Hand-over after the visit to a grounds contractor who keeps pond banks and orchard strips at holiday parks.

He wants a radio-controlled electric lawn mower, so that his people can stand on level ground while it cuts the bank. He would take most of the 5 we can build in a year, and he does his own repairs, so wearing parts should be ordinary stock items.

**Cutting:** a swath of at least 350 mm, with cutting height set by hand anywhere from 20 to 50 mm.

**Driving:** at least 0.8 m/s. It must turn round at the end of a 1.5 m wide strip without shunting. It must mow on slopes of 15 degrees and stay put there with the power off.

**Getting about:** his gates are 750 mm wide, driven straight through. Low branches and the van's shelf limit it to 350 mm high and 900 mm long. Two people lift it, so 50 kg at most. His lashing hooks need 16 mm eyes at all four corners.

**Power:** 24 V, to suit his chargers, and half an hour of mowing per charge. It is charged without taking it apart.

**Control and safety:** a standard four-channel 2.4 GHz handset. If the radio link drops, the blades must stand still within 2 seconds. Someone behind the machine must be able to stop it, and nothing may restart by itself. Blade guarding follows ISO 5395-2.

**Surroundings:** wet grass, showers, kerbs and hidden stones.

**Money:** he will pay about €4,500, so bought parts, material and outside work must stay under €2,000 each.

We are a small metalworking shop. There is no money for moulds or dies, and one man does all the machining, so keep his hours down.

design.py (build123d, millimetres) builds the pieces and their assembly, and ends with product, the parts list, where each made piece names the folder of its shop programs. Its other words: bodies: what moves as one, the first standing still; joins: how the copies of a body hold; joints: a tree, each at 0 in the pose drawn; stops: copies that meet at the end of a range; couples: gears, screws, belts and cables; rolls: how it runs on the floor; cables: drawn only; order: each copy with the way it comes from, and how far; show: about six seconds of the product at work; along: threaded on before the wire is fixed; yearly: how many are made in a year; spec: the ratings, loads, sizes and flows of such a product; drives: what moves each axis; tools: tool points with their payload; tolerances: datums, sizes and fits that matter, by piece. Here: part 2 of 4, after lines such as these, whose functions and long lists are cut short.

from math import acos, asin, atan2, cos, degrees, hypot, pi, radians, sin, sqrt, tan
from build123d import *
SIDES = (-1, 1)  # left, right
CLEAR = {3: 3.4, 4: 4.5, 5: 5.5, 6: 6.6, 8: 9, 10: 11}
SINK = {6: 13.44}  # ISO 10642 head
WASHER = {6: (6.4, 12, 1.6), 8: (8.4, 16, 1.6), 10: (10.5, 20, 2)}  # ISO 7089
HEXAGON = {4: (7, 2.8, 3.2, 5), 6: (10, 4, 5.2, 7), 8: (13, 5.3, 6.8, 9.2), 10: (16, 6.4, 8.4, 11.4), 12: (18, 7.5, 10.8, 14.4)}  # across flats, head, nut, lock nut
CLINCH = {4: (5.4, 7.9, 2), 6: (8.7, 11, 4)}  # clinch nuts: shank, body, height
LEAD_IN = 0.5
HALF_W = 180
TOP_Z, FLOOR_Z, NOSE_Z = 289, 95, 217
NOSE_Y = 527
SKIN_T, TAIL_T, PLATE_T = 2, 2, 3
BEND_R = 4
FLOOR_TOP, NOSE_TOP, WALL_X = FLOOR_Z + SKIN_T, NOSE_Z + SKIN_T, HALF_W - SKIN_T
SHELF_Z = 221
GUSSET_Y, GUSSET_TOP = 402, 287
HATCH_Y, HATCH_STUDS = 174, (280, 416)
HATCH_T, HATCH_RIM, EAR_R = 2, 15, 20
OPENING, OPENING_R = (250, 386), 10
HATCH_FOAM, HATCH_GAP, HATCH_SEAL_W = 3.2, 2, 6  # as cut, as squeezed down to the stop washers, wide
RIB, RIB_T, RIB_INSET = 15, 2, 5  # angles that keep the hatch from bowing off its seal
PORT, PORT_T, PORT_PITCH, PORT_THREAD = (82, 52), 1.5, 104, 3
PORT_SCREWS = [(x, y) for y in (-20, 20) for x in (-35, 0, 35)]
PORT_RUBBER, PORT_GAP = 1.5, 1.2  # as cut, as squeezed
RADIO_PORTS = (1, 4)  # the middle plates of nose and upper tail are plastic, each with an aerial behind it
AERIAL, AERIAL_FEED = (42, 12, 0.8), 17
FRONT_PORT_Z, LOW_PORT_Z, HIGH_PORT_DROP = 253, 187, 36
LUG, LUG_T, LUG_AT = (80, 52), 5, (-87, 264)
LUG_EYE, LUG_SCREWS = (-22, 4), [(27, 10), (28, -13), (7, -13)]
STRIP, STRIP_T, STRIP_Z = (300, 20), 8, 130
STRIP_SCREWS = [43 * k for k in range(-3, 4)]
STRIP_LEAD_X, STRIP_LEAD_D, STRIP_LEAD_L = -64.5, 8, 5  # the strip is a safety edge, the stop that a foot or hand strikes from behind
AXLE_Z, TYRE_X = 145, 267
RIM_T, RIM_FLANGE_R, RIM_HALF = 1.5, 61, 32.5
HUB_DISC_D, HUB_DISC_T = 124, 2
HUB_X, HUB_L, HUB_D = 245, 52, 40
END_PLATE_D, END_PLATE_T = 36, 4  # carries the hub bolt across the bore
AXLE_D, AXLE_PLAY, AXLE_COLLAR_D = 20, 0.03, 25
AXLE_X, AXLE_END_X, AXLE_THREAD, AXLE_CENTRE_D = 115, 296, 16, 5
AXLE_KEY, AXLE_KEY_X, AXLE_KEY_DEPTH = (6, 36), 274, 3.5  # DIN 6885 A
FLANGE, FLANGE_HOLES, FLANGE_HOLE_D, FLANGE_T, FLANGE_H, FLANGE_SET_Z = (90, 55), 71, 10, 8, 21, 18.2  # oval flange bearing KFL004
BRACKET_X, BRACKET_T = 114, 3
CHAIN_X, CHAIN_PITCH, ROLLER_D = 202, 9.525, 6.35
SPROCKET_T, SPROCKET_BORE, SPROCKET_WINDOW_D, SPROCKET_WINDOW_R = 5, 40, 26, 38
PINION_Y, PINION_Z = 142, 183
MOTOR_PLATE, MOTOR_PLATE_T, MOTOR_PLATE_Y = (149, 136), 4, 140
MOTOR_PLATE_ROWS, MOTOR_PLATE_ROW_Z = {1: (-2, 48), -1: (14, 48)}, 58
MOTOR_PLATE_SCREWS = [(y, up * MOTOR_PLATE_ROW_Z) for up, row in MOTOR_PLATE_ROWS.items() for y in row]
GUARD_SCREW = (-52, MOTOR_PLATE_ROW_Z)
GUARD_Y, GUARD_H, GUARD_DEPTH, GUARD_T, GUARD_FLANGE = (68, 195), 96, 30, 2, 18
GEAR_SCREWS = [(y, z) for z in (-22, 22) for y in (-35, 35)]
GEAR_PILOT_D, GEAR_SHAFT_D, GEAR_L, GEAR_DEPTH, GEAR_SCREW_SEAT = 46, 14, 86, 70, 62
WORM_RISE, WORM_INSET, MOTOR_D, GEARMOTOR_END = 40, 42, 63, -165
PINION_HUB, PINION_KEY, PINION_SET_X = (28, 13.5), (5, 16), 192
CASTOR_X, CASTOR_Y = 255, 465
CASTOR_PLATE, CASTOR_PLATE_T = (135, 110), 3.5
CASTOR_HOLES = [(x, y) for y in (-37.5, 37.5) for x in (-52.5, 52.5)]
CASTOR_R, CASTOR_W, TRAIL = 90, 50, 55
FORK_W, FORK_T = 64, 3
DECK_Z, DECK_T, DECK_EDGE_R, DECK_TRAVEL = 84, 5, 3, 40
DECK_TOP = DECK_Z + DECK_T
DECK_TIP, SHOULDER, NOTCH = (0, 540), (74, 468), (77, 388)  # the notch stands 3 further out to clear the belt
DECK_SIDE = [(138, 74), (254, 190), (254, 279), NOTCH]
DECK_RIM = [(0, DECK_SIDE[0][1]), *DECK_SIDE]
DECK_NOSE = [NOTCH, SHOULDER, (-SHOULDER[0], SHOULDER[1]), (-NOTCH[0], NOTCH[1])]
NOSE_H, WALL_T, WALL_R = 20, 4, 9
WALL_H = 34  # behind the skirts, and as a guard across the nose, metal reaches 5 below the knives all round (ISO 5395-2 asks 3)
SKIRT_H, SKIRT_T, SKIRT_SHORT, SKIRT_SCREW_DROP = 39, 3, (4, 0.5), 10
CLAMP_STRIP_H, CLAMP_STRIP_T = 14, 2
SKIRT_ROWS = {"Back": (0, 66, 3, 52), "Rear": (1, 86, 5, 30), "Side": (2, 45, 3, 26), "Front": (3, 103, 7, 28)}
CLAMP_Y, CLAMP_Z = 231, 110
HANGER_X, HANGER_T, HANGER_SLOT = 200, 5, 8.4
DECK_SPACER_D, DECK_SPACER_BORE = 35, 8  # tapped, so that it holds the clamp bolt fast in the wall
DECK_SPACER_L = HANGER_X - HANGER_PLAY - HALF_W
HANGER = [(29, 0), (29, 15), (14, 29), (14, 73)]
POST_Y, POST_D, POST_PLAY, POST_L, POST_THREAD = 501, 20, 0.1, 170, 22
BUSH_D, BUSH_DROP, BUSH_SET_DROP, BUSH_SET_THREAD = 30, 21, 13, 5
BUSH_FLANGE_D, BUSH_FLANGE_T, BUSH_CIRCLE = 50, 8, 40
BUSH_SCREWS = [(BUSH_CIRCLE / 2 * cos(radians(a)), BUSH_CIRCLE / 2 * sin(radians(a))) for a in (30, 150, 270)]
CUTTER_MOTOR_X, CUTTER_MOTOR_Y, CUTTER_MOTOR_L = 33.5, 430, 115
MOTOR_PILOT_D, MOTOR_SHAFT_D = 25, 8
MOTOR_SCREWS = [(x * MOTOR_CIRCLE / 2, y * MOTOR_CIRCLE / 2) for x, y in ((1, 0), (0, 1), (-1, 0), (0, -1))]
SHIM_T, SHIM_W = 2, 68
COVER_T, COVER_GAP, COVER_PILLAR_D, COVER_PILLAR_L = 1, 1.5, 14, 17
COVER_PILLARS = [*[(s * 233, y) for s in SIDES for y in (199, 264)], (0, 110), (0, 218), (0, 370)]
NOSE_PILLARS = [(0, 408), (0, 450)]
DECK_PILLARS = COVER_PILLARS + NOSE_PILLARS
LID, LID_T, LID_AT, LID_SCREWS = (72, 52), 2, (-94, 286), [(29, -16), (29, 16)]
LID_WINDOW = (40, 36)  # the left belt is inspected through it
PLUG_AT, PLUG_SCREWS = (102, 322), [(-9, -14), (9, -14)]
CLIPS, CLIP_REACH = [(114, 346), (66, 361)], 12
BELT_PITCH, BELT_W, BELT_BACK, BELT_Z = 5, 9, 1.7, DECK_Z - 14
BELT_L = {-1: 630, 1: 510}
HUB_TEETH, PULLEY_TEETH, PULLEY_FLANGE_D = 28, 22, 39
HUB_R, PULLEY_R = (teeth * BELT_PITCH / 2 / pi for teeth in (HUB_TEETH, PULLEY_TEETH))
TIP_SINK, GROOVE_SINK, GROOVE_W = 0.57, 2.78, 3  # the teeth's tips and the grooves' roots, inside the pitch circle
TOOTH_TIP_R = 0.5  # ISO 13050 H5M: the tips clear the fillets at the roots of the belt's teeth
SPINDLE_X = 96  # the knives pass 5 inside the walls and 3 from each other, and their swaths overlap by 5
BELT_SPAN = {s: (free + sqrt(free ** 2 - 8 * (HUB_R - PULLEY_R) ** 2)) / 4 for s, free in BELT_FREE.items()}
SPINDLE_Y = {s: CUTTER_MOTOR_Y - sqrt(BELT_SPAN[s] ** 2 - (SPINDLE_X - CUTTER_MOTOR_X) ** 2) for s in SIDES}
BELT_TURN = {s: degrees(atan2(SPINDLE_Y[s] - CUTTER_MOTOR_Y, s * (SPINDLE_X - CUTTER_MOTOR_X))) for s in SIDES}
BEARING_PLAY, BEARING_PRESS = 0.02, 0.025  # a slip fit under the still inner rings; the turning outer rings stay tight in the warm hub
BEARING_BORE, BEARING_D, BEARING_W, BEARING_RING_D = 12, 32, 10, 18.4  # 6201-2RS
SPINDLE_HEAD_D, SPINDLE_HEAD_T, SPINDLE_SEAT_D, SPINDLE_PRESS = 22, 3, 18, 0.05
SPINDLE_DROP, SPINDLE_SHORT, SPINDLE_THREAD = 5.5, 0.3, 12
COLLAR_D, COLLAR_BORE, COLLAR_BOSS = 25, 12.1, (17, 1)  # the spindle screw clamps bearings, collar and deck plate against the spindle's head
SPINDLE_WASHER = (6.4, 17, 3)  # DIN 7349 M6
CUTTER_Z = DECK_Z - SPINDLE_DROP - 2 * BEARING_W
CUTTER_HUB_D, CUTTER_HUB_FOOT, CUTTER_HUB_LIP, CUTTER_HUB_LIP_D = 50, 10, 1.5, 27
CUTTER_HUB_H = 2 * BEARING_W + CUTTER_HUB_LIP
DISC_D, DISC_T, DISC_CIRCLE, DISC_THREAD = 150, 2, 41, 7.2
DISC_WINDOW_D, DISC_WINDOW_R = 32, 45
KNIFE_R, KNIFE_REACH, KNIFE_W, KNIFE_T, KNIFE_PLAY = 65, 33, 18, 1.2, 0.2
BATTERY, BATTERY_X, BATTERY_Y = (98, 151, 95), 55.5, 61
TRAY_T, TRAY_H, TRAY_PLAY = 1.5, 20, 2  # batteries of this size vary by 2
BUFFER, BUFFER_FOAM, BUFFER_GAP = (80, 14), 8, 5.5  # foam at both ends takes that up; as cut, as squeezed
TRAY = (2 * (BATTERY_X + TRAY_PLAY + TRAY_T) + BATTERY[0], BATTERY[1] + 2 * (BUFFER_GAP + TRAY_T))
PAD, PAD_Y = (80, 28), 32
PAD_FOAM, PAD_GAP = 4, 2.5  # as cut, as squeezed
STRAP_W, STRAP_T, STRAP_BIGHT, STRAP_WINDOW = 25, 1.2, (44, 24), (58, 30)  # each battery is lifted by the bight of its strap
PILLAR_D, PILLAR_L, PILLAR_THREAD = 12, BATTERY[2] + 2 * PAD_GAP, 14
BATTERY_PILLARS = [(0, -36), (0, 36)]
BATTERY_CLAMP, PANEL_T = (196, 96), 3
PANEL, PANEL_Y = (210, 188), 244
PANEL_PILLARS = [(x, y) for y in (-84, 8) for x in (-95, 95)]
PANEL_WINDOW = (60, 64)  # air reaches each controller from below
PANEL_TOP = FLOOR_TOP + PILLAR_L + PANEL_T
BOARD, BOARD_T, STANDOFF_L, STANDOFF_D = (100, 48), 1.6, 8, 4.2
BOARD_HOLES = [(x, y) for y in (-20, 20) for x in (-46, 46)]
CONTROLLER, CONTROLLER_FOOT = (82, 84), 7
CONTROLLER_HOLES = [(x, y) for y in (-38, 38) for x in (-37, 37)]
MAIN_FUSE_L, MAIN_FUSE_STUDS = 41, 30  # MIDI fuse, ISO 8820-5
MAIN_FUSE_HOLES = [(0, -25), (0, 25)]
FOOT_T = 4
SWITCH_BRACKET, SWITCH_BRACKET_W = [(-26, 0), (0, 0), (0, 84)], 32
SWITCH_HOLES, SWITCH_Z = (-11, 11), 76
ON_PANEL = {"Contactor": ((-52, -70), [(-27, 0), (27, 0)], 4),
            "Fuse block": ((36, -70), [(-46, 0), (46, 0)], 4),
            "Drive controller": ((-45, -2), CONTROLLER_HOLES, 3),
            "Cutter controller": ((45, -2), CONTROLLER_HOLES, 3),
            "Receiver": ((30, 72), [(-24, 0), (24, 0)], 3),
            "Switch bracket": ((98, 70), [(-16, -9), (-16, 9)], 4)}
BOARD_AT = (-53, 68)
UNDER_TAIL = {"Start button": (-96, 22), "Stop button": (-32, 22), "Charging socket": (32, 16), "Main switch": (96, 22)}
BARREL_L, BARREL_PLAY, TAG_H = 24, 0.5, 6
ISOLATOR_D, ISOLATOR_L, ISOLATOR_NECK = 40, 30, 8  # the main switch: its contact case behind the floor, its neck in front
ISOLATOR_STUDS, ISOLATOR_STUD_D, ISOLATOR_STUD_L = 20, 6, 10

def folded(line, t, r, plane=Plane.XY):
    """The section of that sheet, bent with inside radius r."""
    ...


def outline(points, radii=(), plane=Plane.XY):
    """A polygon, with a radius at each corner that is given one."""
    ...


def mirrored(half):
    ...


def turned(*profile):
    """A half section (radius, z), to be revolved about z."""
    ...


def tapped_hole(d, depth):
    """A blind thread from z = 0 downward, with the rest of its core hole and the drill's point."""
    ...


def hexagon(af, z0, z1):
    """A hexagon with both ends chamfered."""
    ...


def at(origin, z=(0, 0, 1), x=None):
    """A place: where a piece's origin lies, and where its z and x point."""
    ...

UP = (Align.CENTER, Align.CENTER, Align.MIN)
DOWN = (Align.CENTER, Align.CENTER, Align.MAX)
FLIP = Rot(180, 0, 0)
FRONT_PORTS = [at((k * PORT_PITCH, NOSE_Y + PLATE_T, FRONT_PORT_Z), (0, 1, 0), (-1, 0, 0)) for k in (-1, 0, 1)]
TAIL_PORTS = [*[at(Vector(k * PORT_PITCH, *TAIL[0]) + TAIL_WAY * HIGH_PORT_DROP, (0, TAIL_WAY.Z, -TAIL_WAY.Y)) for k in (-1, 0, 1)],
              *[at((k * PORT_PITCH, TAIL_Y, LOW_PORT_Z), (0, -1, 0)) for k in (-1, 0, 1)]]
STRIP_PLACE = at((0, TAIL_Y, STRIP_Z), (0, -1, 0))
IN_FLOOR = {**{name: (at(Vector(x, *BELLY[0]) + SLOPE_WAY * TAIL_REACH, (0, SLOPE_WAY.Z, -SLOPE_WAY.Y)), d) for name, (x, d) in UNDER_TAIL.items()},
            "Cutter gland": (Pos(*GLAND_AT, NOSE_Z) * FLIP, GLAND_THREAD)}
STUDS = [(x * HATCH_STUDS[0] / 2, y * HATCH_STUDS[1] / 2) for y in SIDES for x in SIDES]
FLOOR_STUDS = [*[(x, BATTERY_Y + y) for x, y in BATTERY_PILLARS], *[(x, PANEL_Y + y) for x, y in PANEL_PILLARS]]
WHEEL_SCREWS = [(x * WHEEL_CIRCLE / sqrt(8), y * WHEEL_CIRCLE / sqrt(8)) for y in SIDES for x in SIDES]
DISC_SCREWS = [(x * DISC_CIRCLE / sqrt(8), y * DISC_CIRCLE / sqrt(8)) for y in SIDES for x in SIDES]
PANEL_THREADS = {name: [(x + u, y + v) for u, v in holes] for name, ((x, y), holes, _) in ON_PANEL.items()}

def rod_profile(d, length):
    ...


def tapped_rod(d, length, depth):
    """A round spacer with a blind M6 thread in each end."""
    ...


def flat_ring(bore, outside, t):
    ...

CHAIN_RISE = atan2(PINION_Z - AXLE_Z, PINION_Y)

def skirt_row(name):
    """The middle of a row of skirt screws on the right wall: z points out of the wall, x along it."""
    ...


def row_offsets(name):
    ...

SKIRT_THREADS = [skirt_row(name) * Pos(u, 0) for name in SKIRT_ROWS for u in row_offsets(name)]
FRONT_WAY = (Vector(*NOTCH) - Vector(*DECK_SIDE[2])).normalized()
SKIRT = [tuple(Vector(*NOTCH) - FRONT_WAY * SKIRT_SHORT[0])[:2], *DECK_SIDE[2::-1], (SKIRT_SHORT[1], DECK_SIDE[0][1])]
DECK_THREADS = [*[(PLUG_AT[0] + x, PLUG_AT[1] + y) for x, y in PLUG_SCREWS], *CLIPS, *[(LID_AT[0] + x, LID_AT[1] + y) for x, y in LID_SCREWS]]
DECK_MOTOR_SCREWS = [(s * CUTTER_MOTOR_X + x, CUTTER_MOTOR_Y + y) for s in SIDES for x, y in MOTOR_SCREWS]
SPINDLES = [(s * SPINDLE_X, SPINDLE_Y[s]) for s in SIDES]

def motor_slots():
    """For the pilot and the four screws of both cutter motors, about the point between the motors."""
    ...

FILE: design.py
def make_deck_plate():
    corner = WALL_R + WALL_T
    radii = [corner, corner, corner, WALL_R, corner]
    with BuildPart() as plate:
        with BuildSketch():
            add(outline(mirrored([*DECK_SIDE, SHOULDER, DECK_TIP]), [*radii, 35, *radii[::-1]]))
            with Locations(*SPINDLES):
                Circle(SPINDLE_SEAT_D / 2, mode=Mode.SUBTRACT)
            with Locations((0, CUTTER_MOTOR_Y)):
                add(motor_slots(), mode=Mode.SUBTRACT)
            with Locations((0, POST_Y)):
                Circle(CLEAR[8] / 2, mode=Mode.SUBTRACT)
            with Locations(*DECK_THREADS):
                Circle(2, mode=Mode.SUBTRACT)
            with Locations(LID_AT):
                RectangleRounded(*LID_WINDOW, 5, mode=Mode.SUBTRACT)
        extrude(amount=DECK_T)
        fillet(plate.faces().sort_by(Axis.Z)[-1].outer_wire().edges(), DECK_EDGE_R)
        with Locations(*[(x, y, DECK_T) for x, y in DECK_PILLARS]):
            CounterSinkHole(CLEAR[6] / 2, SINK[6] / 2, counter_sink_angle=90)
    return plate.part


def make_deck_wall(side=1):
    """Origin: at the height of the skirt's screws."""
    with BuildPart() as wall:
        extrude(folded(DECK_RIM, WALL_T, WALL_R, Plane.XY.offset(SKIRT_SCREW_DROP)), WALL_H, dir=(0, 0, -1))
        with BuildSketch(*SKIRT_THREADS):
            Circle(2)
        extrude(amount=-WALL_T, mode=Mode.SUBTRACT)
        if side < 0:
            mirror(about=Plane.YZ, mode=Mode.REPLACE)
    return wall.part


def make_left_deck_wall():
    return make_deck_wall(-1)


def make_right_deck_wall():
    return make_deck_wall(1)


def make_deck_nose():
    with BuildPart() as wall:
        extrude(folded(DECK_NOSE, WALL_T, WALL_R), NOSE_H / 2, both=True)
    return wall.part


def make_nose_guard():
    """It joins the walls' front ends under the nose; the belts run over it."""
    with BuildPart() as guard:
        with BuildSketch():
            Rectangle(2 * NOTCH[0], WALL_H - NOSE_H, align=(Align.CENTER, Align.MIN))
        extrude(amount=WALL_T)
    return guard.part


def make_belt_lid():
    with BuildPart() as lid:
        with BuildSketch():
            RectangleRounded(*LID, 3)
            with Locations(*LID_SCREWS):
                Circle(CLEAR[4] / 2, mode=Mode.SUBTRACT)
        extrude(amount=LID_T)
    return lid.part


def make_hanger():
    with BuildPart() as hanger:
        with BuildSketch():
            add(outline(mirrored(HANGER), [0, 4, 6, 5, 5, 6, 4]))
            with Locations((0, CLAMP_Z - DECK_TOP + DECK_TRAVEL / 2)):
                SlotOverall(DECK_TRAVEL + 8, HANGER_SLOT, rotation=90, mode=Mode.SUBTRACT)  # its ends stop on the M8 clamp bolt
        extrude(amount=HANGER_T)
    return hanger.part


def make_skirt(side=1):
    """Origin: at the height of its screws."""
    with BuildPart() as skirt:
        extrude(folded(SKIRT, SKIRT_T, WALL_R + WALL_T, Plane.XY.offset(SKIRT_SCREW_DROP)), SKIRT_H, dir=(0, 0, -1))
        with BuildSketch(*SKIRT_THREADS):
            Circle(CLEAR[4] / 2)
        extrude(amount=SKIRT_T, mode=Mode.SUBTRACT)
        if side < 0:
            mirror(about=Plane.YZ, mode=Mode.REPLACE)
    return skirt.part


def make_left_skirt():
    return make_skirt(-1)


def make_right_skirt():
    return make_skirt(1)


def clamp_strip(name):
    offsets = row_offsets(name)
    with BuildPart() as strip:
        with BuildSketch():
            SlotCenterToCenter(offsets[-1] - offsets[0], CLAMP_STRIP_H)
            with Locations(*[(u, 0) for u in offsets]):
                Circle(CLEAR[4] / 2, mode=Mode.SUBTRACT)
        extrude(amount=CLAMP_STRIP_T)
    return strip.part


def make_back_strip():
    return clamp_strip("Back")


def make_front_strip():
    return clamp_strip("Front")


def make_side_strip():
    return clamp_strip("Side")


def make_rear_strip():
    return clamp_strip("Rear")


def make_motor_shim():
    with BuildPart() as shim:
        with BuildSketch():
            SlotCenterToCenter(2 * CUTTER_MOTOR_X, SHIM_W)
            add(motor_slots(), mode=Mode.SUBTRACT)
        extrude(amount=SHIM_T)
    return shim.part


def make_belt_cover():
    front = tuple(Vector(*NOTCH) + FRONT_WAY * (WALL_T / FRONT_WAY.Y))[:2]  # in the nose guard's outer face
    with BuildPart() as cover:
        with BuildSketch():
            add(outline(mirrored([*DECK_SIDE[:-1], front]), [WALL_R + WALL_T] * 8))
            offset(amount=-WALL_T - COVER_GAP)
            with Locations(*SPINDLES):
                Circle(CUTTER_HUB_D / 2 + 1, mode=Mode.SUBTRACT)
            with Locations(*COVER_PILLARS):
                Circle(CLEAR[6] / 2, mode=Mode.SUBTRACT)
        extrude(amount=COVER_T)
    return cover.part


def make_nose_cover():
    with BuildPart() as cover:
        with BuildSketch():
            add(outline(DECK_NOSE, [WALL_R + WALL_T] * 4))
            offset(amount=-WALL_T - COVER_GAP)
            with Locations(*NOSE_PILLARS):
                Circle(CLEAR[6] / 2, mode=Mode.SUBTRACT)
        extrude(amount=COVER_T)
    return cover.part


def make_cover_pillar():
    with BuildPart() as pillar:
        revolve(turned((3, 0), *rod_profile(COVER_PILLAR_D, COVER_PILLAR_L), (3, COVER_PILLAR_L)), Axis.Z)
    return pillar.part


def make_deck_spacer():
    with BuildPart() as spacer:
        revolve(turned((DECK_SPACER_BORE / 2, 0), *rod_profile(DECK_SPACER_D, DECK_SPACER_L), (DECK_SPACER_BORE / 2, DECK_SPACER_L)), Axis.Z)
    return spacer.part


def make_post():
    with BuildPart() as post:
        revolve(turned((0, 0), *rod_profile(POST_D - POST_PLAY, POST_L), (0, POST_L)), Axis.Z)
        with Locations(FLIP):
            add(tapped_hole(8, POST_THREAD), mode=Mode.SUBTRACT)
    return post.part


def bush_profile():
    r, big, c = BUSH_D / 2, BUSH_FLANGE_D / 2, LEAD_IN
    return [(r - 2 * c, -BUSH_DROP), (r, 2 * c - BUSH_DROP), (r, 0), (big - c, 0), (big, c), (big, BUSH_FLANGE_T - c), (big - c, BUSH_FLANGE_T)]


def make_post_bush():
    bore, c = POST_D / 2, LEAD_IN
    with BuildPart() as bush:
        revolve(turned((bore, c - BUSH_DROP), (bore + c, -BUSH_DROP), *bush_profile(), (bore + c, BUSH_FLANGE_T), (bore, BUSH_FLANGE_T - c)), Axis.Z)
        with BuildSketch():
            with Locations(*BUSH_SCREWS):
                Circle(2)
        extrude(amount=BUSH_FLANGE_T, mode=Mode.SUBTRACT)
        with BuildSketch(Plane.YZ):
            with Locations((0, -BUSH_SET_DROP)):
                Circle(BUSH_SET_THREAD / 2)
        extrude(amount=BUSH_D, mode=Mode.SUBTRACT)
    return bush.part


def spindle_profile():
    """Origin: in the deck plate's underside."""
    r, seat, head, c = (BEARING_BORE - BEARING_PLAY) / 2, (SPINDLE_SEAT_D + SPINDLE_PRESS) / 2, SPINDLE_HEAD_D / 2, LEAD_IN
    end, top = SPINDLE_SHORT - SPINDLE_DROP - 2 * BEARING_W, DECK_T + SPINDLE_HEAD_T
    return [(r - c, end), (r, end + c), (r, SPINDLE_SHORT), (seat - c, SPINDLE_SHORT), (seat, SPINDLE_SHORT + c), (seat, DECK_T), (head, DECK_T), (head, top - c), (head - c, top)]


def make_spindle():
    profile = spindle_profile()
    with BuildPart() as spindle:
        revolve(turned((0, profile[0][1]), *profile, (0, profile[-1][1])), Axis.Z)
        with Locations(Pos(0, 0, profile[0][1]) * FLIP):
            add(tapped_hole(6, SPINDLE_THREAD), mode=Mode.SUBTRACT)
    return spindle.part


def collar_profile():
    """Origin: on the upper bearing's inner ring."""
    r, boss, step, c = COLLAR_D / 2, COLLAR_BOSS[0] / 2, COLLAR_BOSS[1], LEAD_IN
    return [(boss - c, 0), (boss, c), (boss, step), (r - c, step), (r, step + c), (r, SPINDLE_DROP - c), (r - c, SPINDLE_DROP)]


def make_spindle_collar():
    with BuildPart() as collar:
        revolve(turned((COLLAR_BORE / 2, 0), *collar_profile(), (COLLAR_BORE / 2, SPINDLE_DROP)), Axis.Z)
    return collar.part


def belt_wheel(teeth, r):
    # HTD 5M teeth, with a groove on +x; their flanks are straight
    with BuildSketch() as wheel:
        Circle(r - TIP_SINK)
        with PolarLocations(r - GROOVE_SINK + GROOVE_W, teeth):
            SlotOverall(2 * GROOVE_W, GROOVE_W, mode=Mode.SUBTRACT)
        fillet(wheel.vertices().group_by(SortBy.DISTANCE)[-1], TOOTH_TIP_R)
    return wheel.sketch


def cutter_hub_profile():
    foot, tip, c = CUTTER_HUB_D / 2, HUB_R - TIP_SINK, LEAD_IN
    return [(foot - c, 0), (foot, c), (foot, CUTTER_HUB_FOOT - c), (foot - c, CUTTER_HUB_FOOT), (tip, CUTTER_HUB_FOOT), (tip, CUTTER_HUB_H - c), (tip - c, CUTTER_HUB_H)]


def make_cutter_hub():
    seat, lip, c = (BEARING_D - BEARING_PRESS) / 2, CUTTER_HUB_LIP_D / 2, LEAD_IN
    with BuildPart() as hub:
        revolve(turned((seat, c), (seat + c, 0), *cutter_hub_profile(), (lip, CUTTER_HUB_H), (lip, 2 * BEARING_W), (seat, 2 * BEARING_W)), Axis.Z)
        with BuildSketch(Plane.XY.offset(CUTTER_HUB_FOOT)):
            Circle(CUTTER_HUB_D / 2)
            add(belt_wheel(HUB_TEETH, HUB_R), mode=Mode.SUBTRACT)
        extrude(amount=CUTTER_HUB_H, mode=Mode.SUBTRACT)
        with Locations(*[Pos(*p) * FLIP for p in DISC_SCREWS]):
            add(tapped_hole(4, DISC_THREAD), mode=Mode.SUBTRACT)
    return hub.part


def make_cutter_disc():
    with BuildPart() as disc:
        with BuildSketch():
            Circle(DISC_D / 2)
            Circle(CUTTER_HUB_LIP_D / 2, mode=Mode.SUBTRACT)
            with Locations(*DISC_SCREWS):
                Circle(CLEAR[4] / 2, mode=Mode.SUBTRACT)
            with PolarLocations(DISC_WINDOW_R, 6, 30):
                Circle(DISC_WINDOW_D / 2, mode=Mode.SUBTRACT)
            with PolarLocations(KNIFE_R, 3):
                Circle(2.1, mode=Mode.SUBTRACT)
        extrude(amount=DISC_T)
    return disc.part


def make_knife():  # bought
    edge = KNIFE_W / 2
    with BuildPart() as knife:
        extrude(outline([(-edge, 0), (edge, 0), (edge, 0.1), (edge - 3, KNIFE_T), (3 - edge, KNIFE_T), (-edge, 0.1)], plane=Plane.YZ.offset(-10)), KNIFE_REACH + 10, dir=(1, 0, 0))
        Hole(3.1)
    return knife.part


def make_knife_screw():  # bought
    shoulder = KNIFE_T + 2 * KNIFE_PLAY
    with BuildPart() as screw:
        revolve(turned((0, -7.5), (1.6, -7.5), (2, -7.1), (2, 0), (3, 0), (3, shoulder), (5.5, shoulder), (5.5, shoulder + 1.8), (4.8, shoulder + 2.5), (0, shoulder + 2.5)), Axis.Z)
        add(hexagon(2.5, shoulder + 0.5, shoulder + 4), mode=Mode.SUBTRACT)
    return screw.part


def make_cutter_motor():
    """Bought. Origin: in its mounting face."""
    r, top = MOTOR_D / 2, CUTTER_MOTOR_L
    with BuildPart() as motor:
        revolve(turned((0, -4), (MOTOR_PILOT_D / 2, -4), (MOTOR_PILOT_D / 2, 0), (r - 0.5, 0), (r, 0.5), (r, 15.5), (r - 0.5, 16), (r, 16.5), (r, top - 9), (r - 1.5, top - 8), (r - 1.5, top - 3),
                       (12, top - 3), (10, top), (0, top)), Axis.Z)
        with Locations(*[(0, s * (r - 4), top - 8) for s in SIDES]):  # a tie screw in each notch of the end cap
            Box(8, 8, 8, align=UP, mode=Mode.SUBTRACT)
            Cylinder(3, 3, align=UP)
        with Locations(*[at((0, s * (r - 1), top - 22), (0, s, 0)) for s in SIDES]):
            Cylinder(6, 2, align=UP, mode=Mode.SUBTRACT)  # the dents that hold the magnets
        with Locations(at((0, 1 - r, 7), (0, -1, 0))):
            Cylinder(4.5, 3, align=UP)  # the lead's grommet
        with Locations(*[(x, y, 0) for x, y in MOTOR_SCREWS]):
            Cylinder(2.5, 11, align=UP, mode=Mode.SUBTRACT)
        with Locations((0, 0, 80)):
            Cylinder(MOTOR_SHAFT_D / 2 + 0.03, 90, align=DOWN, mode=Mode.SUBTRACT)
    return motor.part


def make_cutter_motor_shaft():  # bought
    with BuildPart() as shaft:
        with Locations((0, 0, 79.9)):
            Cylinder(MOTOR_SHAFT_D / 2, 102.4, align=DOWN)
        with Locations((MOTOR_SHAFT_D / 2 - 0.5, 0, -9)):
            Box(2, 8, 20, align=(Align.MIN, Align.CENTER, Align.MAX), mode=Mode.SUBTRACT)  # the set screw's flat
    return shaft.part


def make_motor_pulley():  # bought
    half = BELT_W / 2 + 0.5
    with BuildPart() as pulley:
        extrude(belt_wheel(PULLEY_TEETH, PULLEY_R), half, both=True)
        with Locations((0, 0, half + 0.5), (0, 0, -half - 0.5)):
            Cylinder(PULLEY_FLANGE_D / 2, 1)
        Hole(MOTOR_SHAFT_D / 2 + 0.01)
        with BuildSketch(Plane.YZ):
            Circle(2)
        extrude(amount=PULLEY_R, mode=Mode.SUBTRACT)
    return pulley.part


def make_belt(side):  # bought
    """From the motor at the origin to the spindle on +x."""
    span = BELT_SPAN[side]
    wrap = pi / 2 - asin((HUB_R - PULLEY_R) / span)  # half of the motor's pulley that the belt lies on
    run = span * sin(wrap)

    def point(s, sink):
        """s along the pitch line from the motor's far side, and sink inside it."""
        half, way = (s, 1) if s <= BELT_L[side] / 2 else (BELT_L[side] - s, -1)
        along = min(max(half - wrap * PULLEY_R, 0), run) / run
        turn = min(half / PULLEY_R, wrap) + max(half - wrap * PULLEY_R - run, 0) / HUB_R
        r = PULLEY_R + along * (HUB_R - PULLEY_R) - sink
        return along * span - r * cos(turn), way * r * sin(turn)

    leave, arrive = wrap * PULLEY_R, wrap * PULLEY_R + run
    with BuildPart() as belt:
        with BuildSketch():
            for sink, mode in ((TIP_SINK - BELT_BACK, Mode.ADD), (TIP_SINK, Mode.SUBTRACT)):
                ends = [point(s, sink) for s in (leave, arrive, BELT_L[side] / 2, BELT_L[side] - arrive, BELT_L[side] - leave, 0)]
                with BuildLine():
                    Line(*ends[:2])
                    ThreePointArc(*ends[1:4])
                    Line(*ends[3:5])
                    ThreePointArc(*ends[4:], ends[0])
                make_face(mode=mode)
            with Locations(*[point(s, TIP_SINK + 0.6) for s in range(0, BELT_L[side], BELT_PITCH)]):
                Circle(1.35)
        extrude(amount=BELT_W)
    return belt.part


def make_bearing_ring(bore, outside):
    with BuildPart() as ring:
        Cylinder(outside / 2, BEARING_W, align=UP)
        Hole(bore / 2)
        chamfer(ring.edges().filter_by(GeomType.CIRCLE), 0.3)
    return ring.part


def make_deck_plug():
    """Bought: a keyed four-pole plug in its socket."""
    with BuildPart() as plug:
        Box(30, 18, 16, align=UP)
        fillet(plug.edges().filter_by(Axis.X).group_by(Axis.Z)[-1], 3)
        with BuildSketch():
            with Locations((0, -13)):
                RectangleRounded(29, 12, 3)
            with Locations(*PLUG_SCREWS):
                Circle(CLEAR[4] / 2, mode=Mode.SUBTRACT)
        extrude(amount=2)
    return plug.part


def make_cable_clip():
    with BuildPart() as clip:
        with BuildSketch(Plane.XZ):
            with Locations((-CLIP_REACH, 7.5)):
                Circle(7.5)
            with Locations((-CLIP_REACH, 0)):
                Rectangle(CLIP_REACH + 5, 2, align=Align.MIN)
            with Locations((-CLIP_REACH, 7.5)):
                Circle(6, mode=Mode.SUBTRACT)
        extrude(amount=5, both=True)
        Hole(CLEAR[4] / 2)
    return clip.part


# ---------------------------------------------------------------- batteries and electrics

def tray_section(width):
    return [(-width / 2, TRAY_H), (-width / 2, 0), (width / 2, 0), (width / 2, TRAY_H)]


TRAY_RELIEF = 3 * TRAY_T


def make_battery_tray():
    with BuildPart() as tray:
        extrude(folded(tray_section(TRAY[0]), TRAY_T, TRAY_T, Plane.XZ), TRAY[1] / 2 - TRAY_RELIEF, both=True)
        extrude(folded(tray_section(TRAY[1]), TRAY_T, TRAY_T, Plane.YZ), TRAY[0] / 2 - TRAY_RELIEF, both=True)
        with Locations(*BATTERY_PILLARS):
            Hole(CLEAR[6] / 2)
    return tray.part


def make_battery_pad():
    with BuildPart() as pad:
        with BuildSketch():
            RectangleRounded(*PAD, 5)
        extrude(amount=PAD_FOAM)
    return pad.part


def make_battery_buffer():
    with BuildPart() as buffer:
        with BuildSketch():
            RectangleRounded(*BUFFER, 3)
        extrude(amount=BUFFER_FOAM)
    return buffer.part


def make_battery_clamp():
    with BuildPart() as clamp:
        with BuildSketch():
            RectangleRounded(*BATTERY_CLAMP, 8)
            with Locations(*BATTERY_PILLARS):
                Circle(CLEAR[6] / 2, mode=Mode.SUBTRACT)
            with Locations(*MAIN_FUSE_HOLES):
                Circle(CLINCH[4][0] / 2, mode=Mode.SUBTRACT)
            with GridLocations(2 * BATTERY_X, 0, 2, 1):
                RectangleRounded(*STRAP_WINDOW, 4, mode=Mode.SUBTRACT)
        extrude(amount=PANEL_T)
    return clamp.part


def make_battery_strap():  # bought
    w, h, (across, rise) = BATTERY[0] / 2, BATTERY[2], STRAP_BIGHT
    inside = outline(mirrored([(w, 0), (w, h), (across / 2, h), (across / 3, h + rise)]), [0, 0, 4, 10, 10, 4])
    with BuildPart() as strap:
        with BuildSketch(Plane.XZ):
            add(inside)
            offset(amount=STRAP_T)
            add(inside, mode=Mode.SUBTRACT)
        extrude(amount=STRAP_W / 2, both=True)
    return strap.part


def make_pillar():
    return tapped_rod(PILLAR_D, PILLAR_L, PILLAR_THREAD)


def make_electronics_plate():
    with BuildPart() as plate:
        with BuildSketch():
            RectangleRounded(*PANEL, 6)
            with Locations(*PANEL_PILLARS):
                Circle(CLEAR[6] / 2, mode=Mode.SUBTRACT)
            for name, (_, _, thread) in ON_PANEL.items():
                with Locations(*PANEL_THREADS[name]):
                    Circle((CLINCH[thread][0] if thread in CLINCH else thread) / 2, mode=Mode.SUBTRACT)
            with Locations(ON_PANEL["Drive controller"][0], ON_PANEL["Cutter controller"][0]):
                RectangleRounded(*PANEL_WINDOW, 6, mode=Mode.SUBTRACT)
            with Locations(BOARD_AT):
                with Locations(*BOARD_HOLES):
                    Circle(STANDOFF_D / 2, mode=Mode.SUBTRACT)
        extrude(amount=PANEL_T)
    return plate.part


def make_switch_bracket():
    with BuildPart() as bracket:
        extrude(folded(SWITCH_BRACKET, PANEL_T, BEND_R, Plane.XZ), SWITCH_BRACKET_W / 2, both=True)
        with Locations(*ON_PANEL["Switch bracket"][1]):
            Hole(CLEAR[4] / 2)
        with BuildSketch(Plane.YZ):
            with Locations(*[(y, SWITCH_Z) for y in SWITCH_HOLES]):
                Circle(1.5)
        extrude(amount=-PANEL_T, mode=Mode.SUBTRACT)
    return bracket.part


def make_safety_board():
    with BuildPart() as board:
        with BuildSketch():
            Rectangle(*BOARD)
            with Locations(*BOARD_HOLES):
                Circle(1.6, mode=Mode.SUBTRACT)
        extrude(amount=BOARD_T)
    return board.part


# The free end of each terminal, in its unit's coordinates
TERMINALS = {
    "Battery": {"+": (30, 65, BATTERY[2] + TAG_H), "-": (-30, 65, BATTERY[2] + TAG_H)},
    "Main fuse": {"in": (0, MAIN_FUSE_STUDS / 2, 22), "out": (0, -MAIN_FUSE_STUDS / 2, 22)},
    "Contactor": {"in": (-10, -6, 46), "out": (10, -6, 46), "a": (-8, 12, 46), "b": (8, 12, 46)},
    "Fuse block": {**{name: (x, -14, 24) for name, x in (("+", -35), ("board in", -15), ("charge in", 5), ("-", 35))},
                   **{name: (10 * k - 35, 12, 24) for k, name in enumerate(("drive+", "drive-", "board+", "board-", "charge+", "charge-", "cut+", "cut-"))}},
    "Drive controller": {**{name: (10 * k - 25, -34, 22) for k, name in enumerate(("La", "Lb", "+", "-", "Ra", "Rb"))}, "speed": (5, 36, 16), "steer": (17, 36, 16),
                         **{name: (7 * k - 27, 36, 16) for k, name in enumerate(("L brake a", "L brake b", "R brake a", "R brake b"))}},
    "Cutter controller": {"+": (-25, -34, 22), "-": (-15, -34, 22), "motors": (12, -33, 22), "radio": (17, 36, 16)},
    "Receiver": {**{f"ch{k + 1}": (-14 + 5 * k, -4, 17) for k in range(4)}, "tail aerial": (-14, 6, 17), "nose aerial": (14, 6, 17)},
    "Aerial": {"feed": (AERIAL_FEED, 0, -3)},
    "Tail strip": {"a": (STRIP_LEAD_X - 2, 0, -STRIP_LEAD_L), "b": (STRIP_LEAD_X + 2, 0, -STRIP_LEAD_L)},
    "Hatch switch": {"a": (-5, -8, -14), "b": (-5, 8, -14)},
    **{name: {"a": (-5, 0, -BARREL_L - TAG_H), "b": (5, 0, -BARREL_L - TAG_H)} for name in ("Start button", "Stop button", "Charging socket")},
    "Main switch": {pole: (s * ISOLATOR_STUDS / 2, 0, -SKIN_T - ISOLATOR_L - ISOLATOR_STUD_L) for pole, s in zip("ab", SIDES)},
}


def terminal_posts(name, foot, d=5):
    with BuildPart() as posts:
        for x, y, z in TERMINALS[name].values():
            with Locations((x, y, (foot + z) / 2)):
                Cylinder(d / 2, abs(z - foot))
    return posts.part


def make_battery():
    with BuildPart() as battery:
        Box(*BATTERY, align=UP)
        fillet(battery.edges().filter_by(Axis.Z), 4)
        add(terminal_posts("Battery", BATTERY[2], 12))  # M5 screw terminals
    return battery.part


def footed_unit(name, foot, case, holes, thread):
    """A moulded case on a foot with screw holes, its terminals on top."""
    with BuildPart() as unit:
        with BuildSketch():
            RectangleRounded(*foot, 4)
            with Locations(*holes):
                Circle(CLEAR[thread] / 2, mode=Mode.SUBTRACT)
        extrude(amount=FOOT_T)
        with BuildSketch():
            RectangleRounded(*case[:2], 3)
        extrude(amount=case[2])
        add(terminal_posts(name, case[2], thread + 1))
    return unit.part


def make_main_fuse():
    return footed_unit("Main fuse", (22, 60), (20, MAIN_FUSE_L, 16), MAIN_FUSE_HOLES, 4)


def make_contactor():
    return footed_unit("Contactor", (64, 38), (42, 36, 40), *ON_PANEL["Contactor"][1:])


def make_receiver():
    return footed_unit("Receiver", (56, 24), (40, 22, 13), *ON_PANEL["Receiver"][1:])


def make_fuse_block():
    with BuildPart() as block:
        add(footed_unit("Fuse block", (104, 40), (80, 38, 18), *ON_PANEL["Fuse block"][1:]))
        with Locations(*[(x, -1, 18) for name, (x, _, _) in TERMINALS["Fuse block"].items() if name[1:].endswith("+")]):
            Box(5, 19, 12, align=UP)  # the blade fuses
    return block.part

def controller(name):
    """Board on four spacers, with finned heat sink, capacitors, terminals and receiver plugs."""
    with BuildPart() as unit:
        with Locations((0, 0, CONTROLLER_FOOT)):
            Box(*CONTROLLER, 1.6, align=DOWN)
        with Locations(*CONTROLLER_HOLES):
            Cylinder(3, CONTROLLER_FOOT, align=UP)
            Hole(CLEAR[3] / 2)
        with Locations((0, 9, CONTROLLER_FOOT)):
            Box(74, 42, 6, align=UP)
            with GridLocations(6, 0, 13, 1):
                Box(1.5, 42, 26, align=UP)
        with Locations((0, -20, CONTROLLER_FOOT)):
            with GridLocations(15, 0, 4, 1):
                Cylinder(6.25, 22, align=UP)
        with Locations((0, -34, CONTROLLER_FOOT)):
            Box(62, 12, 11, align=UP)
        with Locations((11, 36, CONTROLLER_FOOT)):
            Box(22, 7, 6, align=UP)
        add(terminal_posts(name, CONTROLLER_FOOT, 6))
    return unit.part


def make_drive_controller():
    return controller("Drive controller")


def make_cutter_controller():
    with BuildPart() as unit:
        add(controller("Cutter controller"))
        with Locations(TERMINALS["Cutter controller"]["motors"]):
            Box(24, 11, 6, align=DOWN)  # keyed four-pole plug
        with Locations((-24, 35, CONTROLLER_FOOT), (-11, 35, CONTROLLER_FOOT)):
            Box(11, 4, 16, align=UP)  # a fuse for each motor
    return unit.part


def make_hatch_switch():
    """Origin: between its screws, on the bracket; its plunger is drawn pressed."""
    with BuildPart() as switch:
        with Locations((-5, 0, 0)):
            Box(10, 30, 16)
            Cylinder(2.5, TOP_Z + HATCH_GAP - PANEL_TOP - SWITCH_Z, align=UP)
        add(terminal_posts("Hatch switch", -8, 3))
        with BuildSketch(Plane.YZ):
            with Locations(*[(y, 0) for y in SWITCH_HOLES]):
                Circle(CLEAR[3] / 2)
        extrude(amount=-10, mode=Mode.SUBTRACT)
    return switch.part


def panel_unit(name, *head):
    """A threaded barrel behind the panel, with two terminals; head: the half section of what stands in front."""
    r = UNDER_TAIL[name][1] / 2
    with BuildPart() as unit:
        revolve(turned((0, -BARREL_L), (r - 0.8, -BARREL_L), (r - 0.8, -11), (r, -10), (r, 0), *head, (0, head[-1][1])), Axis.Z)
        add(terminal_posts(name, -BARREL_L, 4))
    return unit.part


def make_stop_button():
    return panel_unit("Stop button", (15, 0), (15, 5), (9, 6), (9, 11), (19, 11), (20, 14), (17, 18), (9, 20))


def make_start_button():
    return panel_unit("Start button", (14.5, 0), (14.5, 6), (13.5, 7), (11.5, 7), (11.5, 6))


def make_main_switch():
    """A battery isolator: its neck and key pass the floor from inside."""
    neck, case, back = UNDER_TAIL["Main switch"][1] / 2, ISOLATOR_D / 2, -SKIN_T - ISOLATOR_L
    with BuildPart() as switch:
        revolve(turned((0, back), (case, back), (case, -SKIN_T), (neck, -SKIN_T), (neck, ISOLATOR_NECK - 1), (neck - 1, ISOLATOR_NECK), (0, ISOLATOR_NECK)), Axis.Z)
        with Locations((0, 0, ISOLATOR_NECK)):
            Box(18, 7, 11, align=UP)
        add(terminal_posts("Main switch", back, ISOLATOR_STUD_D))
    return switch.part


def make_charging_socket():
    return panel_unit("Charging socket", (11, 0), (11, 2), (9.5, 2), (9.5, 12))


# ---------------------------------------------------------------- standard parts

def shank(d, length):
    tip = min(0.6, 0.12 * d)
    return [(0, -length), (d / 2 - tip, -length), (d / 2, tip - length)]


def key_socket(af, top, depth):
    with BuildPart() as socket:
        with BuildSketch(Plane.XY.offset(top)):
            RegularPolygon(af / 2, 6, major_radius=False)
        extrude(amount=-depth)
    return socket.part


def make_hex_bolt(d, length):  # ISO 4017
    with BuildPart() as bolt:
        revolve(turned(*shank(d, length), (d / 2, 0), (0, 0)), Axis.Z)
        add(hexagon(HEXAGON[d][0], 0, HEXAGON[d][1]))
    return bolt.part


def make_cap_screw(d, length):  # ISO 4762
    head, key = {6: (10, 5)}[d]
    with BuildPart() as screw:
        revolve(turned(*shank(d, length), (d / 2, 0), (head / 2, 0), (head / 2, 0.9 * d), (0.45 * head, d), (0, d)), Axis.Z)
        add(key_socket(key, d, 0.55 * d), mode=Mode.SUBTRACT)
    return screw.part


def domed_screw(d, length, head, rim, height, top):
    with BuildPart() as screw:
        with BuildSketch(Plane.XZ):
            with BuildLine():
                Polyline((top / 2, height), (0, height), *shank(d, length), (d / 2, 0), (head / 2, 0), (head / 2, rim))
                RadiusArc((head / 2, rim), (top / 2, height), -0.5 * head)
            make_face()
        revolve(axis=Axis.Z)
    return screw.part


def make_button_screw(d, length):  # ISO 7380
    head, height, key = {3: (5.7, 1.65, 2), 4: (7.6, 2.2, 2.5), 5: (9.5, 2.75, 3), 6: (10.5, 3.3, 4)}[d]
    with BuildPart() as screw:
        add(domed_screw(d, length, head, 0.15 * height, height, 1.25 * key))
        add(key_socket(key, height, 0.6 * height), mode=Mode.SUBTRACT)
    return screw.part


def make_pan_screw(d, length):  # ISO 7045
    head, height = {3: (5.6, 2.4), 4: (8, 3.1)}[d]
    with BuildPart() as screw:
        add(domed_screw(d, length, head, 0.42 * height, height, 0.6 * head))
        with Locations((0, 0, height)):
            for turn in (0, 90):
                Box(d, d / 4, 0.55 * height, rotation=(0, 0, turn), align=DOWN, mode=Mode.SUBTRACT)
    return screw.part


def make_countersunk_screw(d, length):  # ISO 10642
    with BuildPart() as screw:
        revolve(turned(*shank(d, length), (d / 2, (d - SINK[d]) / 2), (SINK[d] / 2, 0), (0, 0)), Axis.Z)
        add(key_socket(d - 2, 0, 0.44 * d), mode=Mode.SUBTRACT)
    return screw.part


def make_set_screw(d, length):  # ISO 4026
    with BuildPart() as screw:
        revolve(turned(*shank(d, length), (d / 2, 0), (0, 0)), Axis.Z)
        add(key_socket(d / 2, 0, 0.39 * length), mode=Mode.SUBTRACT)
    return screw.part


def make_nut(d, locking=False):  # ISO 4032, ISO 10511
    af, _, height, over_collar = HEXAGON[d]
    with BuildPart() as nut:
        add(hexagon(af, 0, height))
        if locking:
            revolve(turned((0, height), (0.47 * af, height), (0.4 * af, over_collar), (0, over_collar)), Axis.Z)
        Hole(d / 2)
    return nut.part


def make_panel_nut(d):
    with BuildPart() as nut:
        add(hexagon({16: 22, 22: 27}[d], 0, 5))
        Hole(d / 2)
    return nut.part


def make_washer(d):
    return flat_ring(*WASHER[d])


def make_stud(length):
    with BuildPart() as stud:
        revolve(turned((0, 0), (3, 0), (3, length - 0.6), (2.4, length), (0, length)), Axis.Z)
    return stud.part


def make_clinch_nut(d):
    shank_d, body_d, height = CLINCH[d]
    with BuildPart() as nut:
        revolve(turned((d / 2, -0.9), (shank_d / 2, -0.9), (shank_d / 2, 0), (body_d / 2, 0), (body_d / 2, height), (d / 2, height)), Axis.Z)
    return nut.part


def make_standoff():
    with BuildPart() as standoff:
        Cylinder(STANDOFF_D / 2, STANDOFF_L, align=UP)
        Hole(1.5)
    return standoff.part


def make_gland(d, cable):
    af, cap = {16: (19, 25)}[d]
    with BuildPart() as gland:
        revolve(turned((0, -8), (d / 2, -8), (d / 2, 5.5), (0.555 * af, 5.5), (0.555 * af, cap - 5), (0.4 * af, cap), (0, cap)), Axis.Z)
        add(hexagon(af, 0, 3.5))
        Hole(cable / 2)
    return gland.part


# ---------------------------------------------------------------- where each copy stands; left copies come before right ones

def wall(s, x, y, z):
    """On a face that looks to side s, x from the middle."""
    return at((s * x, y, z), (s, 0, 0))


def upright(s, x, t, y, z):
    """A flat piece of thickness t that is the same on both sides, x from the middle to its inner face."""
    return at((x if s > 0 else -x - t, y, z), (1, 0, 0))


def wheel(s, x):
    """On a drive axle, turned so that the sprocket's seats meet the chain."""
    return at((s * x, 0, AXLE_Z), (s, 0, 0), (0, -cos(CHAIN_RISE), -sin(CHAIN_RISE)))


def pinion(s, x):
    return at((s * x, PINION_Y, PINION_Z), (s, 0, 0), (0, cos(CHAIN_RISE), sin(CHAIN_RISE)))


def bearing_seats(*faces):
    """The bolt holes of the inner and the outer flange bearing, each on a face (x, turn)."""
    return [wall(s, x, y * FLANGE_HOLES / 2, AXLE_Z) * turn for s in SIDES for x, turn in faces for y in SIDES]


def castor(s):
    return Pos(s * CASTOR_X, CASTOR_Y, SHELF_Z)


def castor_axle(s):
    return wall(s, CASTOR_X, CASTOR_Y + TRAIL, CASTOR_R)


def cutter_motor(s, z):
    return Pos(s * CUTTER_MOTOR_X, CUTTER_MOTOR_Y, z) * Rot(0, 0, BELT_TURN[s])


def cutter(s, z):
    return Pos(s * SPINDLE_X, SPINDLE_Y[s], z) * Rot(0, 0, BELT_TURN[s])


def knife_pivots(z):
    return [cutter(s, z) * Rot(0, 0, turn) * Pos(KNIFE_R, 0) for s in SIDES for turn in (0, 120, 240)]


def on_deck_wall(s, place):
    """A place on the right wall, or its like on the left."""
    return Pos(0, 0, DECK_Z - SKIRT_SCREW_DROP) * Rot(0, 90 - 90 * s, 0) * place


def on_panel(name):
    x, y = ON_PANEL[name][0]
    return Pos(x, PANEL_Y + y, PANEL_TOP)


def panel_screws(names, foot):
    return [Pos(x, PANEL_Y + y, PANEL_TOP + foot) for name in names for x, y in PANEL_THREADS[name]]


def hatch_rib_place(x, y):
    """Under the hatch, along the side of the opening that (x, y) points to."""
    edge = Vector(x * (OPENING[0] / 2 - RIB_INSET), y * (OPENING[1] / 2 - RIB_INSET))
    return at(edge + (0, HATCH_Y, TOP_Z + HATCH_GAP), (y, -x, 0), (-x, -y, 0))


def panel_nuts(thread):
    """Inside the floor, but for that of the main switch."""
    return [place if name == "Main switch" else place * Pos(0, 0, -SKIN_T) * FLIP for name, (place, d) in IN_FLOOR.items() if d == thread]


def nut_bars(up):
    return [wall(s, WALL_X, MOTOR_PLATE_Y, PINION_Z + up * MOTOR_PLATE_ROW_Z) * FLIP for s in SIDES]


def lift(places, z):
    return [place * Pos(0, 0, z) for place in places]


ALONG_X = Rot(0, 90, 0)
PORTS = FRONT_PORTS + TAIL_PORTS
PLASTIC_PORTS = lift([PORTS[k] for k in RADIO_PORTS], PORT_GAP)
BEARING_XS = (BRACKET_X + BRACKET_T, HALF_W)
LUG_HOLES = [wall(s, WALL_X, LUG_AT[0] + y, LUG_AT[1] + z) for s in SIDES for y, z in LUG_SCREWS]
MOTOR_PLATE_HOLES = [wall(s, WALL_X, MOTOR_PLATE_Y + y, PINION_Z + z) for s in SIDES for y, z in MOTOR_PLATE_SCREWS]
GEAR_HOLES = [wall(s, HALF_W, PINION_Y + y, PINION_Z + z) for s in SIDES for y, z in GEAR_SCREWS]
HUB_ENDS = [wheel(s, HUB_X + HUB_L) for s in SIDES]
CASTOR_BOLTS = [castor(s) * Pos(*p) for s in SIDES for p in CASTOR_HOLES]
CLAMPS = [wall(s, HALF_W, CLAMP_Y, CLAMP_Z) for s in SIDES]
HATCH_HOLES = [Pos(x, HATCH_Y + y, TOP_Z) for x, y in STUDS]
POST_Z = DECK_TOP + WASHER[8][2] + HEXAGON[8][2]
BOARD_PLACE = Pos(BOARD_AT[0], PANEL_Y + BOARD_AT[1], PANEL_TOP - PANEL_T + STANDOFF_L)
SWITCH_PLACE = on_panel("Switch bracket") * Pos(-PANEL_T, 0, SWITCH_Z)
COVER_Z = DECK_Z - COVER_PILLAR_L - COVER_T

PLACE = {
    "Shell": [Pos()], "Floor": [Pos()], "Tail panel": [Pos()],
    "Front plate": [at((0, NOSE_Y + PLATE_T, FRONT_PORT_Z), (0, -1, 0))],
    "Shelf": [castor(-1) * Pos(0, 0, PLATE_T) * Rot(0, 180, 0), castor(1)],
    "Gusset": [at((s * HALF_W, GUSSET_Y + PLATE_T * (s > 0), SHELF_Z + PLATE_T), (0, -s, 0), (s, 0, 0)) for s in SIDES],
    "Bearing bracket": [upright(s, BRACKET_X, BRACKET_T, 0, AXLE_Z) for s in SIDES],
    "Hatch stud": lift(HATCH_HOLES, -SKIN_T),
    "Floor stud": [Pos(x, y, FLOOR_Z) for x, y in FLOOR_STUDS],
    # Gaskets and pads are drawn as cut, sunk equally into both faces that squeeze them
    "Hatch gasket": [Pos(0, HATCH_Y, TOP_Z + (HATCH_GAP - HATCH_FOAM) / 2)],
    "Hatch": [Pos(0, HATCH_Y, TOP_Z + HATCH_GAP)],
    "Long hatch rib": [hatch_rib_place(s, 0) for s in SIDES], "Short hatch rib": [hatch_rib_place(0, s) for s in SIDES],
    "Hatch stop": HATCH_HOLES,
    "Hatch washer": lift(HATCH_HOLES, HATCH_GAP + HATCH_T),
    "Hatch nut": lift(HATCH_HOLES, HATCH_GAP + HATCH_T + WASHER[6][2]),
    "Port gasket": lift(PORTS, (PORT_GAP - PORT_RUBBER) / 2),
    "Port plate": lift([port for k, port in enumerate(PORTS) if k not in RADIO_PORTS], PORT_GAP),
    "Plastic port plate": PLASTIC_PORTS, "Aerial": PLASTIC_PORTS,
    "Port screw": [port * Pos(*p, PORT_GAP + PORT_T) for port in PORTS for p in PORT_SCREWS],
    "Lug": [upright(s, HALF_W, LUG_T, *LUG_AT) for s in SIDES],
    "Lug washer": lift(LUG_HOLES, SKIN_T + LUG_T),
    "Lug screw": lift(LUG_HOLES, SKIN_T + LUG_T + WASHER[6][2]),
    "Lug nut": [p * FLIP for p in LUG_HOLES],
    "Tail strip": [STRIP_PLACE],
    "Tail strip screw": [STRIP_PLACE * Pos(x, 0, STRIP_T) for x in STRIP_SCREWS],

    "Flange bearing": [wall(s, x, 0, AXLE_Z) for s in SIDES for x in BEARING_XS],
    "Flange bearing ring": [wall(s, x, 0, AXLE_Z) * Rot(0, 0, 90 - 90 * s) for s in SIDES for x in BEARING_XS],
    "Bearing set screw": [at((s * (x + FLANGE_SET_Z), 0, AXLE_Z + (AXLE_D - AXLE_PLAY) / 2 + 5)) for s in SIDES for x in BEARING_XS],
    "Bearing washer": bearing_seats(*[(x + FLANGE_T, Rot()) for x in BEARING_XS]),
    "Bearing bolt": bearing_seats((BRACKET_X, FLIP), (HALF_W + FLANGE_T + WASHER[8][2], Rot())),
    "Bearing nut": bearing_seats((BEARING_XS[0] + FLANGE_T + WASHER[8][2], Rot()), (WALL_X, FLIP)),
    "Axle": [wheel(s, AXLE_X) for s in SIDES],
    "Axle key": [wheel(s, AXLE_KEY_X) * Pos(AXLE_D / 2 - AXLE_KEY_DEPTH, 0) * ALONG_X for s in SIDES],
    "Wheel hub": [wheel(s, HUB_X) for s in SIDES],
    "Drive rim": [wheel(s, TYRE_X) for s in SIDES],
    "Inner tube": [wheel(s, TYRE_X) for s in SIDES],
    "Drive tyre": [at((s * TYRE_X, 0, AXLE_Z), (1, 0, 0)) for s in SIDES],
    "Rim screw": [wheel(s, TYRE_X + RIM_T) * Pos(*p) for s in SIDES for p in WHEEL_SCREWS],
    "Sprocket spacer": [wheel(s, CHAIN_X + SPROCKET_T / 2) * Pos(*p) for s in SIDES for p in WHEEL_SCREWS],
    "Sprocket": [wheel(s, CHAIN_X - SPROCKET_T / 2) for s in SIDES],
    "Sprocket screw": [wheel(s, CHAIN_X - SPROCKET_T / 2) * Pos(*p) * FLIP for s in SIDES for p in WHEEL_SCREWS],
    "End plate": HUB_ENDS,
    "Hub disc": lift(HUB_ENDS, END_PLATE_T),
    "Hub washer": lift(HUB_ENDS, END_PLATE_T + HUB_DISC_T),
    "Hub bolt": lift(HUB_ENDS, END_PLATE_T + HUB_DISC_T + WASHER[8][2]),
    "Chain": [at((s * CHAIN_X, 0, AXLE_Z), (1, 0, 0), (0, cos(CHAIN_RISE), sin(CHAIN_RISE))) for s in SIDES],
    "Motor plate": [upright(s, HALF_W, MOTOR_PLATE_T, MOTOR_PLATE_Y, PINION_Z) for s in SIDES],
    "Clinch nut": lift(GEAR_HOLES, MOTOR_PLATE_T),
    "Left chain guard": [Pos(-HALF_W - MOTOR_PLATE_T, GUARD_Y[0], PINION_Z)],
    "Right chain guard": [Pos(HALF_W + MOTOR_PLATE_T, GUARD_Y[0], PINION_Z)],
    "Guard screw": [wall(s, HALF_W + MOTOR_PLATE_T + GUARD_T, MOTOR_PLATE_Y + GUARD_SCREW[0], PINION_Z + GUARD_SCREW[1]) for s in SIDES],
    "Motor plate screw": lift(MOTOR_PLATE_HOLES, SKIN_T + MOTOR_PLATE_T + GUARD_T),
    "Nut bar": nut_bars(1), "Short nut bar": nut_bars(-1),
    "Left gearmotor": [at((-HALF_W, PINION_Y, PINION_Z), (1, 0, 0))],
    "Right gearmotor": [at((HALF_W, PINION_Y, PINION_Z), (1, 0, 0))],
    "Left gearmotor shaft": [pinion(-1, HALF_W)],
    "Right gearmotor shaft": [pinion(1, HALF_W)],
    "Gearmotor screw": [p * FLIP for p in lift(GEAR_HOLES, -GEAR_SCREW_SEAT)],
    "Pinion": [pinion(s, CHAIN_X) for s in SIDES],
    "Pinion key": [pinion(s, PINION_SET_X + 3) * Pos(GEAR_SHAFT_D / 2 - 3, 0) * ALONG_X for s in SIDES],
    "Pinion set screw": [pinion(s, PINION_SET_X) * Pos(PINION_HUB[0] / 2, 0) * ALONG_X for s in SIDES],

    "Castor plate": [castor(s) for s in SIDES], "Castor seal": [castor(s) for s in SIDES], "Castor fork": [castor(s) * Rot(0, 0, 180) for s in SIDES],
    "Castor tube": [castor_axle(s) for s in SIDES], "Castor rim": [castor_axle(s) for s in SIDES],
    "Castor tyre": [castor_axle(s) for s in SIDES], "Castor valve": [castor_axle(s) for s in SIDES],
    "Castor axle bolt": [castor_axle(s) * Pos(0, 0, FORK_W / 2) for s in SIDES],
    "Castor axle nut": [castor_axle(s) * FLIP * Pos(0, 0, FORK_W / 2) for s in SIDES],
    "Castor washer": lift(CASTOR_BOLTS, PLATE_T),
    "Castor bolt": lift(CASTOR_BOLTS, PLATE_T + WASHER[10][2]),
    "Castor nut": [p * FLIP for p in lift(CASTOR_BOLTS, -CASTOR_PLATE_T)],

    "Deck plate": [Pos(0, 0, DECK_Z)],
    "Left deck wall": [on_deck_wall(1, Pos())], "Right deck wall": [on_deck_wall(1, Pos())],
    "Deck nose": [Pos(0, 0, DECK_Z - NOSE_H / 2)],
    "Nose guard": [at((0, NOTCH[1] + WALL_T, DECK_Z - WALL_H), (0, -1, 0))],
    "Hanger": [upright(s, HANGER_X, HANGER_T, CLAMP_Y, DECK_TOP) for s in SIDES],
    "Left skirt": [on_deck_wall(1, Pos())], "Right skirt": [on_deck_wall(1, Pos())],
    **{f"{name} strip": [on_deck_wall(s, skirt_row(name) * Pos(0, 0, SKIRT_T)) for s in SIDES] for name in SKIRT_ROWS},
    "Skirt screw": [on_deck_wall(s, p) for s in SIDES for p in lift(SKIRT_THREADS, SKIRT_T + CLAMP_STRIP_T)],
    "Deck spacer": CLAMPS,
    "Clamp bolt": [p * FLIP for p in lift(CLAMPS, -SKIN_T - WASHER[8][2])],
    "Clamp bolt washer": [p * FLIP for p in lift(CLAMPS, -SKIN_T)],
    "Clamp washer": lift(CLAMPS, HANGER_X - HALF_W + HANGER_T),
    "Clamp nut": lift(CLAMPS, HANGER_X - HALF_W + HANGER_T + WASHER[8][2]),
    "Post": [Pos(0, POST_Y, POST_Z)],
    "Post bolt": [Pos(0, POST_Y, POST_Z - 32) * FLIP],
    "Lower post nut": [Pos(0, POST_Y, DECK_Z) * FLIP],
    "Post washer": [Pos(0, POST_Y, DECK_TOP)],
    "Upper post nut": [Pos(0, POST_Y, DECK_TOP + WASHER[8][2])],
    "Post bush": [Pos(0, POST_Y, NOSE_TOP)],
    "Bush screw": [Pos(x, POST_Y + y, NOSE_Z) * FLIP for x, y in BUSH_SCREWS],
    "Post set screw": [wall(1, (POST_D - POST_PLAY) / 2 + 5, POST_Y, NOSE_TOP - BUSH_SET_DROP)],
    "Motor shim": [Pos(0, CUTTER_MOTOR_Y, DECK_TOP)],
    "Cutter motor": [Pos(s * CUTTER_MOTOR_X, CUTTER_MOTOR_Y, DECK_TOP + SHIM_T) for s in SIDES],
    "Cutter motor shaft": [cutter_motor(s, DECK_TOP + SHIM_T) for s in SIDES],
    "Cutter motor screw": [Pos(*p, DECK_Z) * FLIP for p in DECK_MOTOR_SCREWS],
    "Motor pulley": [cutter_motor(s, BELT_Z + BELT_W / 2) for s in SIDES],
    "Pulley set screw": [cutter_motor(s, BELT_Z + BELT_W / 2) * Pos(MOTOR_SHAFT_D / 2 - 0.5 + 10, 0) * ALONG_X for s in SIDES],
    "Left belt": [cutter_motor(-1, BELT_Z)], "Right belt": [cutter_motor(1, BELT_Z)],
    "Spindle": [cutter(s, DECK_Z) for s in SIDES],
    "Spindle collar": [cutter(s, DECK_Z - SPINDLE_DROP) for s in SIDES],
    "Spindle bearing inner ring": [cutter(s, CUTTER_Z + k * BEARING_W) for s in SIDES for k in (1, 0)],
    "Spindle bearing outer ring": [cutter(s, CUTTER_Z + k * BEARING_W) for s in SIDES for k in (1, 0)],
    "Spindle washer": [cutter(s, CUTTER_Z) * FLIP for s in SIDES],
    "Spindle screw": [cutter(s, CUTTER_Z - SPINDLE_WASHER[2]) * FLIP for s in SIDES],
    "Cutter hub": [cutter(s, CUTTER_Z) for s in SIDES],
    "Cutter disc": [cutter(s, CUTTER_Z - DISC_T) for s in SIDES],
    "Disc screw": [cutter(s, CUTTER_Z - DISC_T) * Pos(*p) * FLIP for s in SIDES for p in DISC_SCREWS],
    "Knife": knife_pivots(CUTTER_Z - DISC_T - KNIFE_PLAY - KNIFE_T),
    "Knife screw": [p * FLIP for p in knife_pivots(CUTTER_Z - DISC_T)],
    "Knife nut": knife_pivots(CUTTER_Z),
    "Cover pillar": [Pos(*p, DECK_Z - COVER_PILLAR_L) for p in DECK_PILLARS],
    "Deck screw": [Pos(*p, DECK_TOP) for p in DECK_PILLARS],
    "Belt cover": [Pos(0, 0, COVER_Z)], "Nose cover": [Pos(0, 0, COVER_Z)],
    "Cover screw": [Pos(*p, COVER_Z) * FLIP for p in DECK_PILLARS],
    "Belt lid": [Pos(*LID_AT, DECK_TOP)],
    "Deck plug": [Pos(*PLUG_AT, DECK_TOP)],
    "Cable clip": [Pos(*p, DECK_TOP) * Rot(0, 0, -90 * k) for k, p in enumerate(CLIPS)],
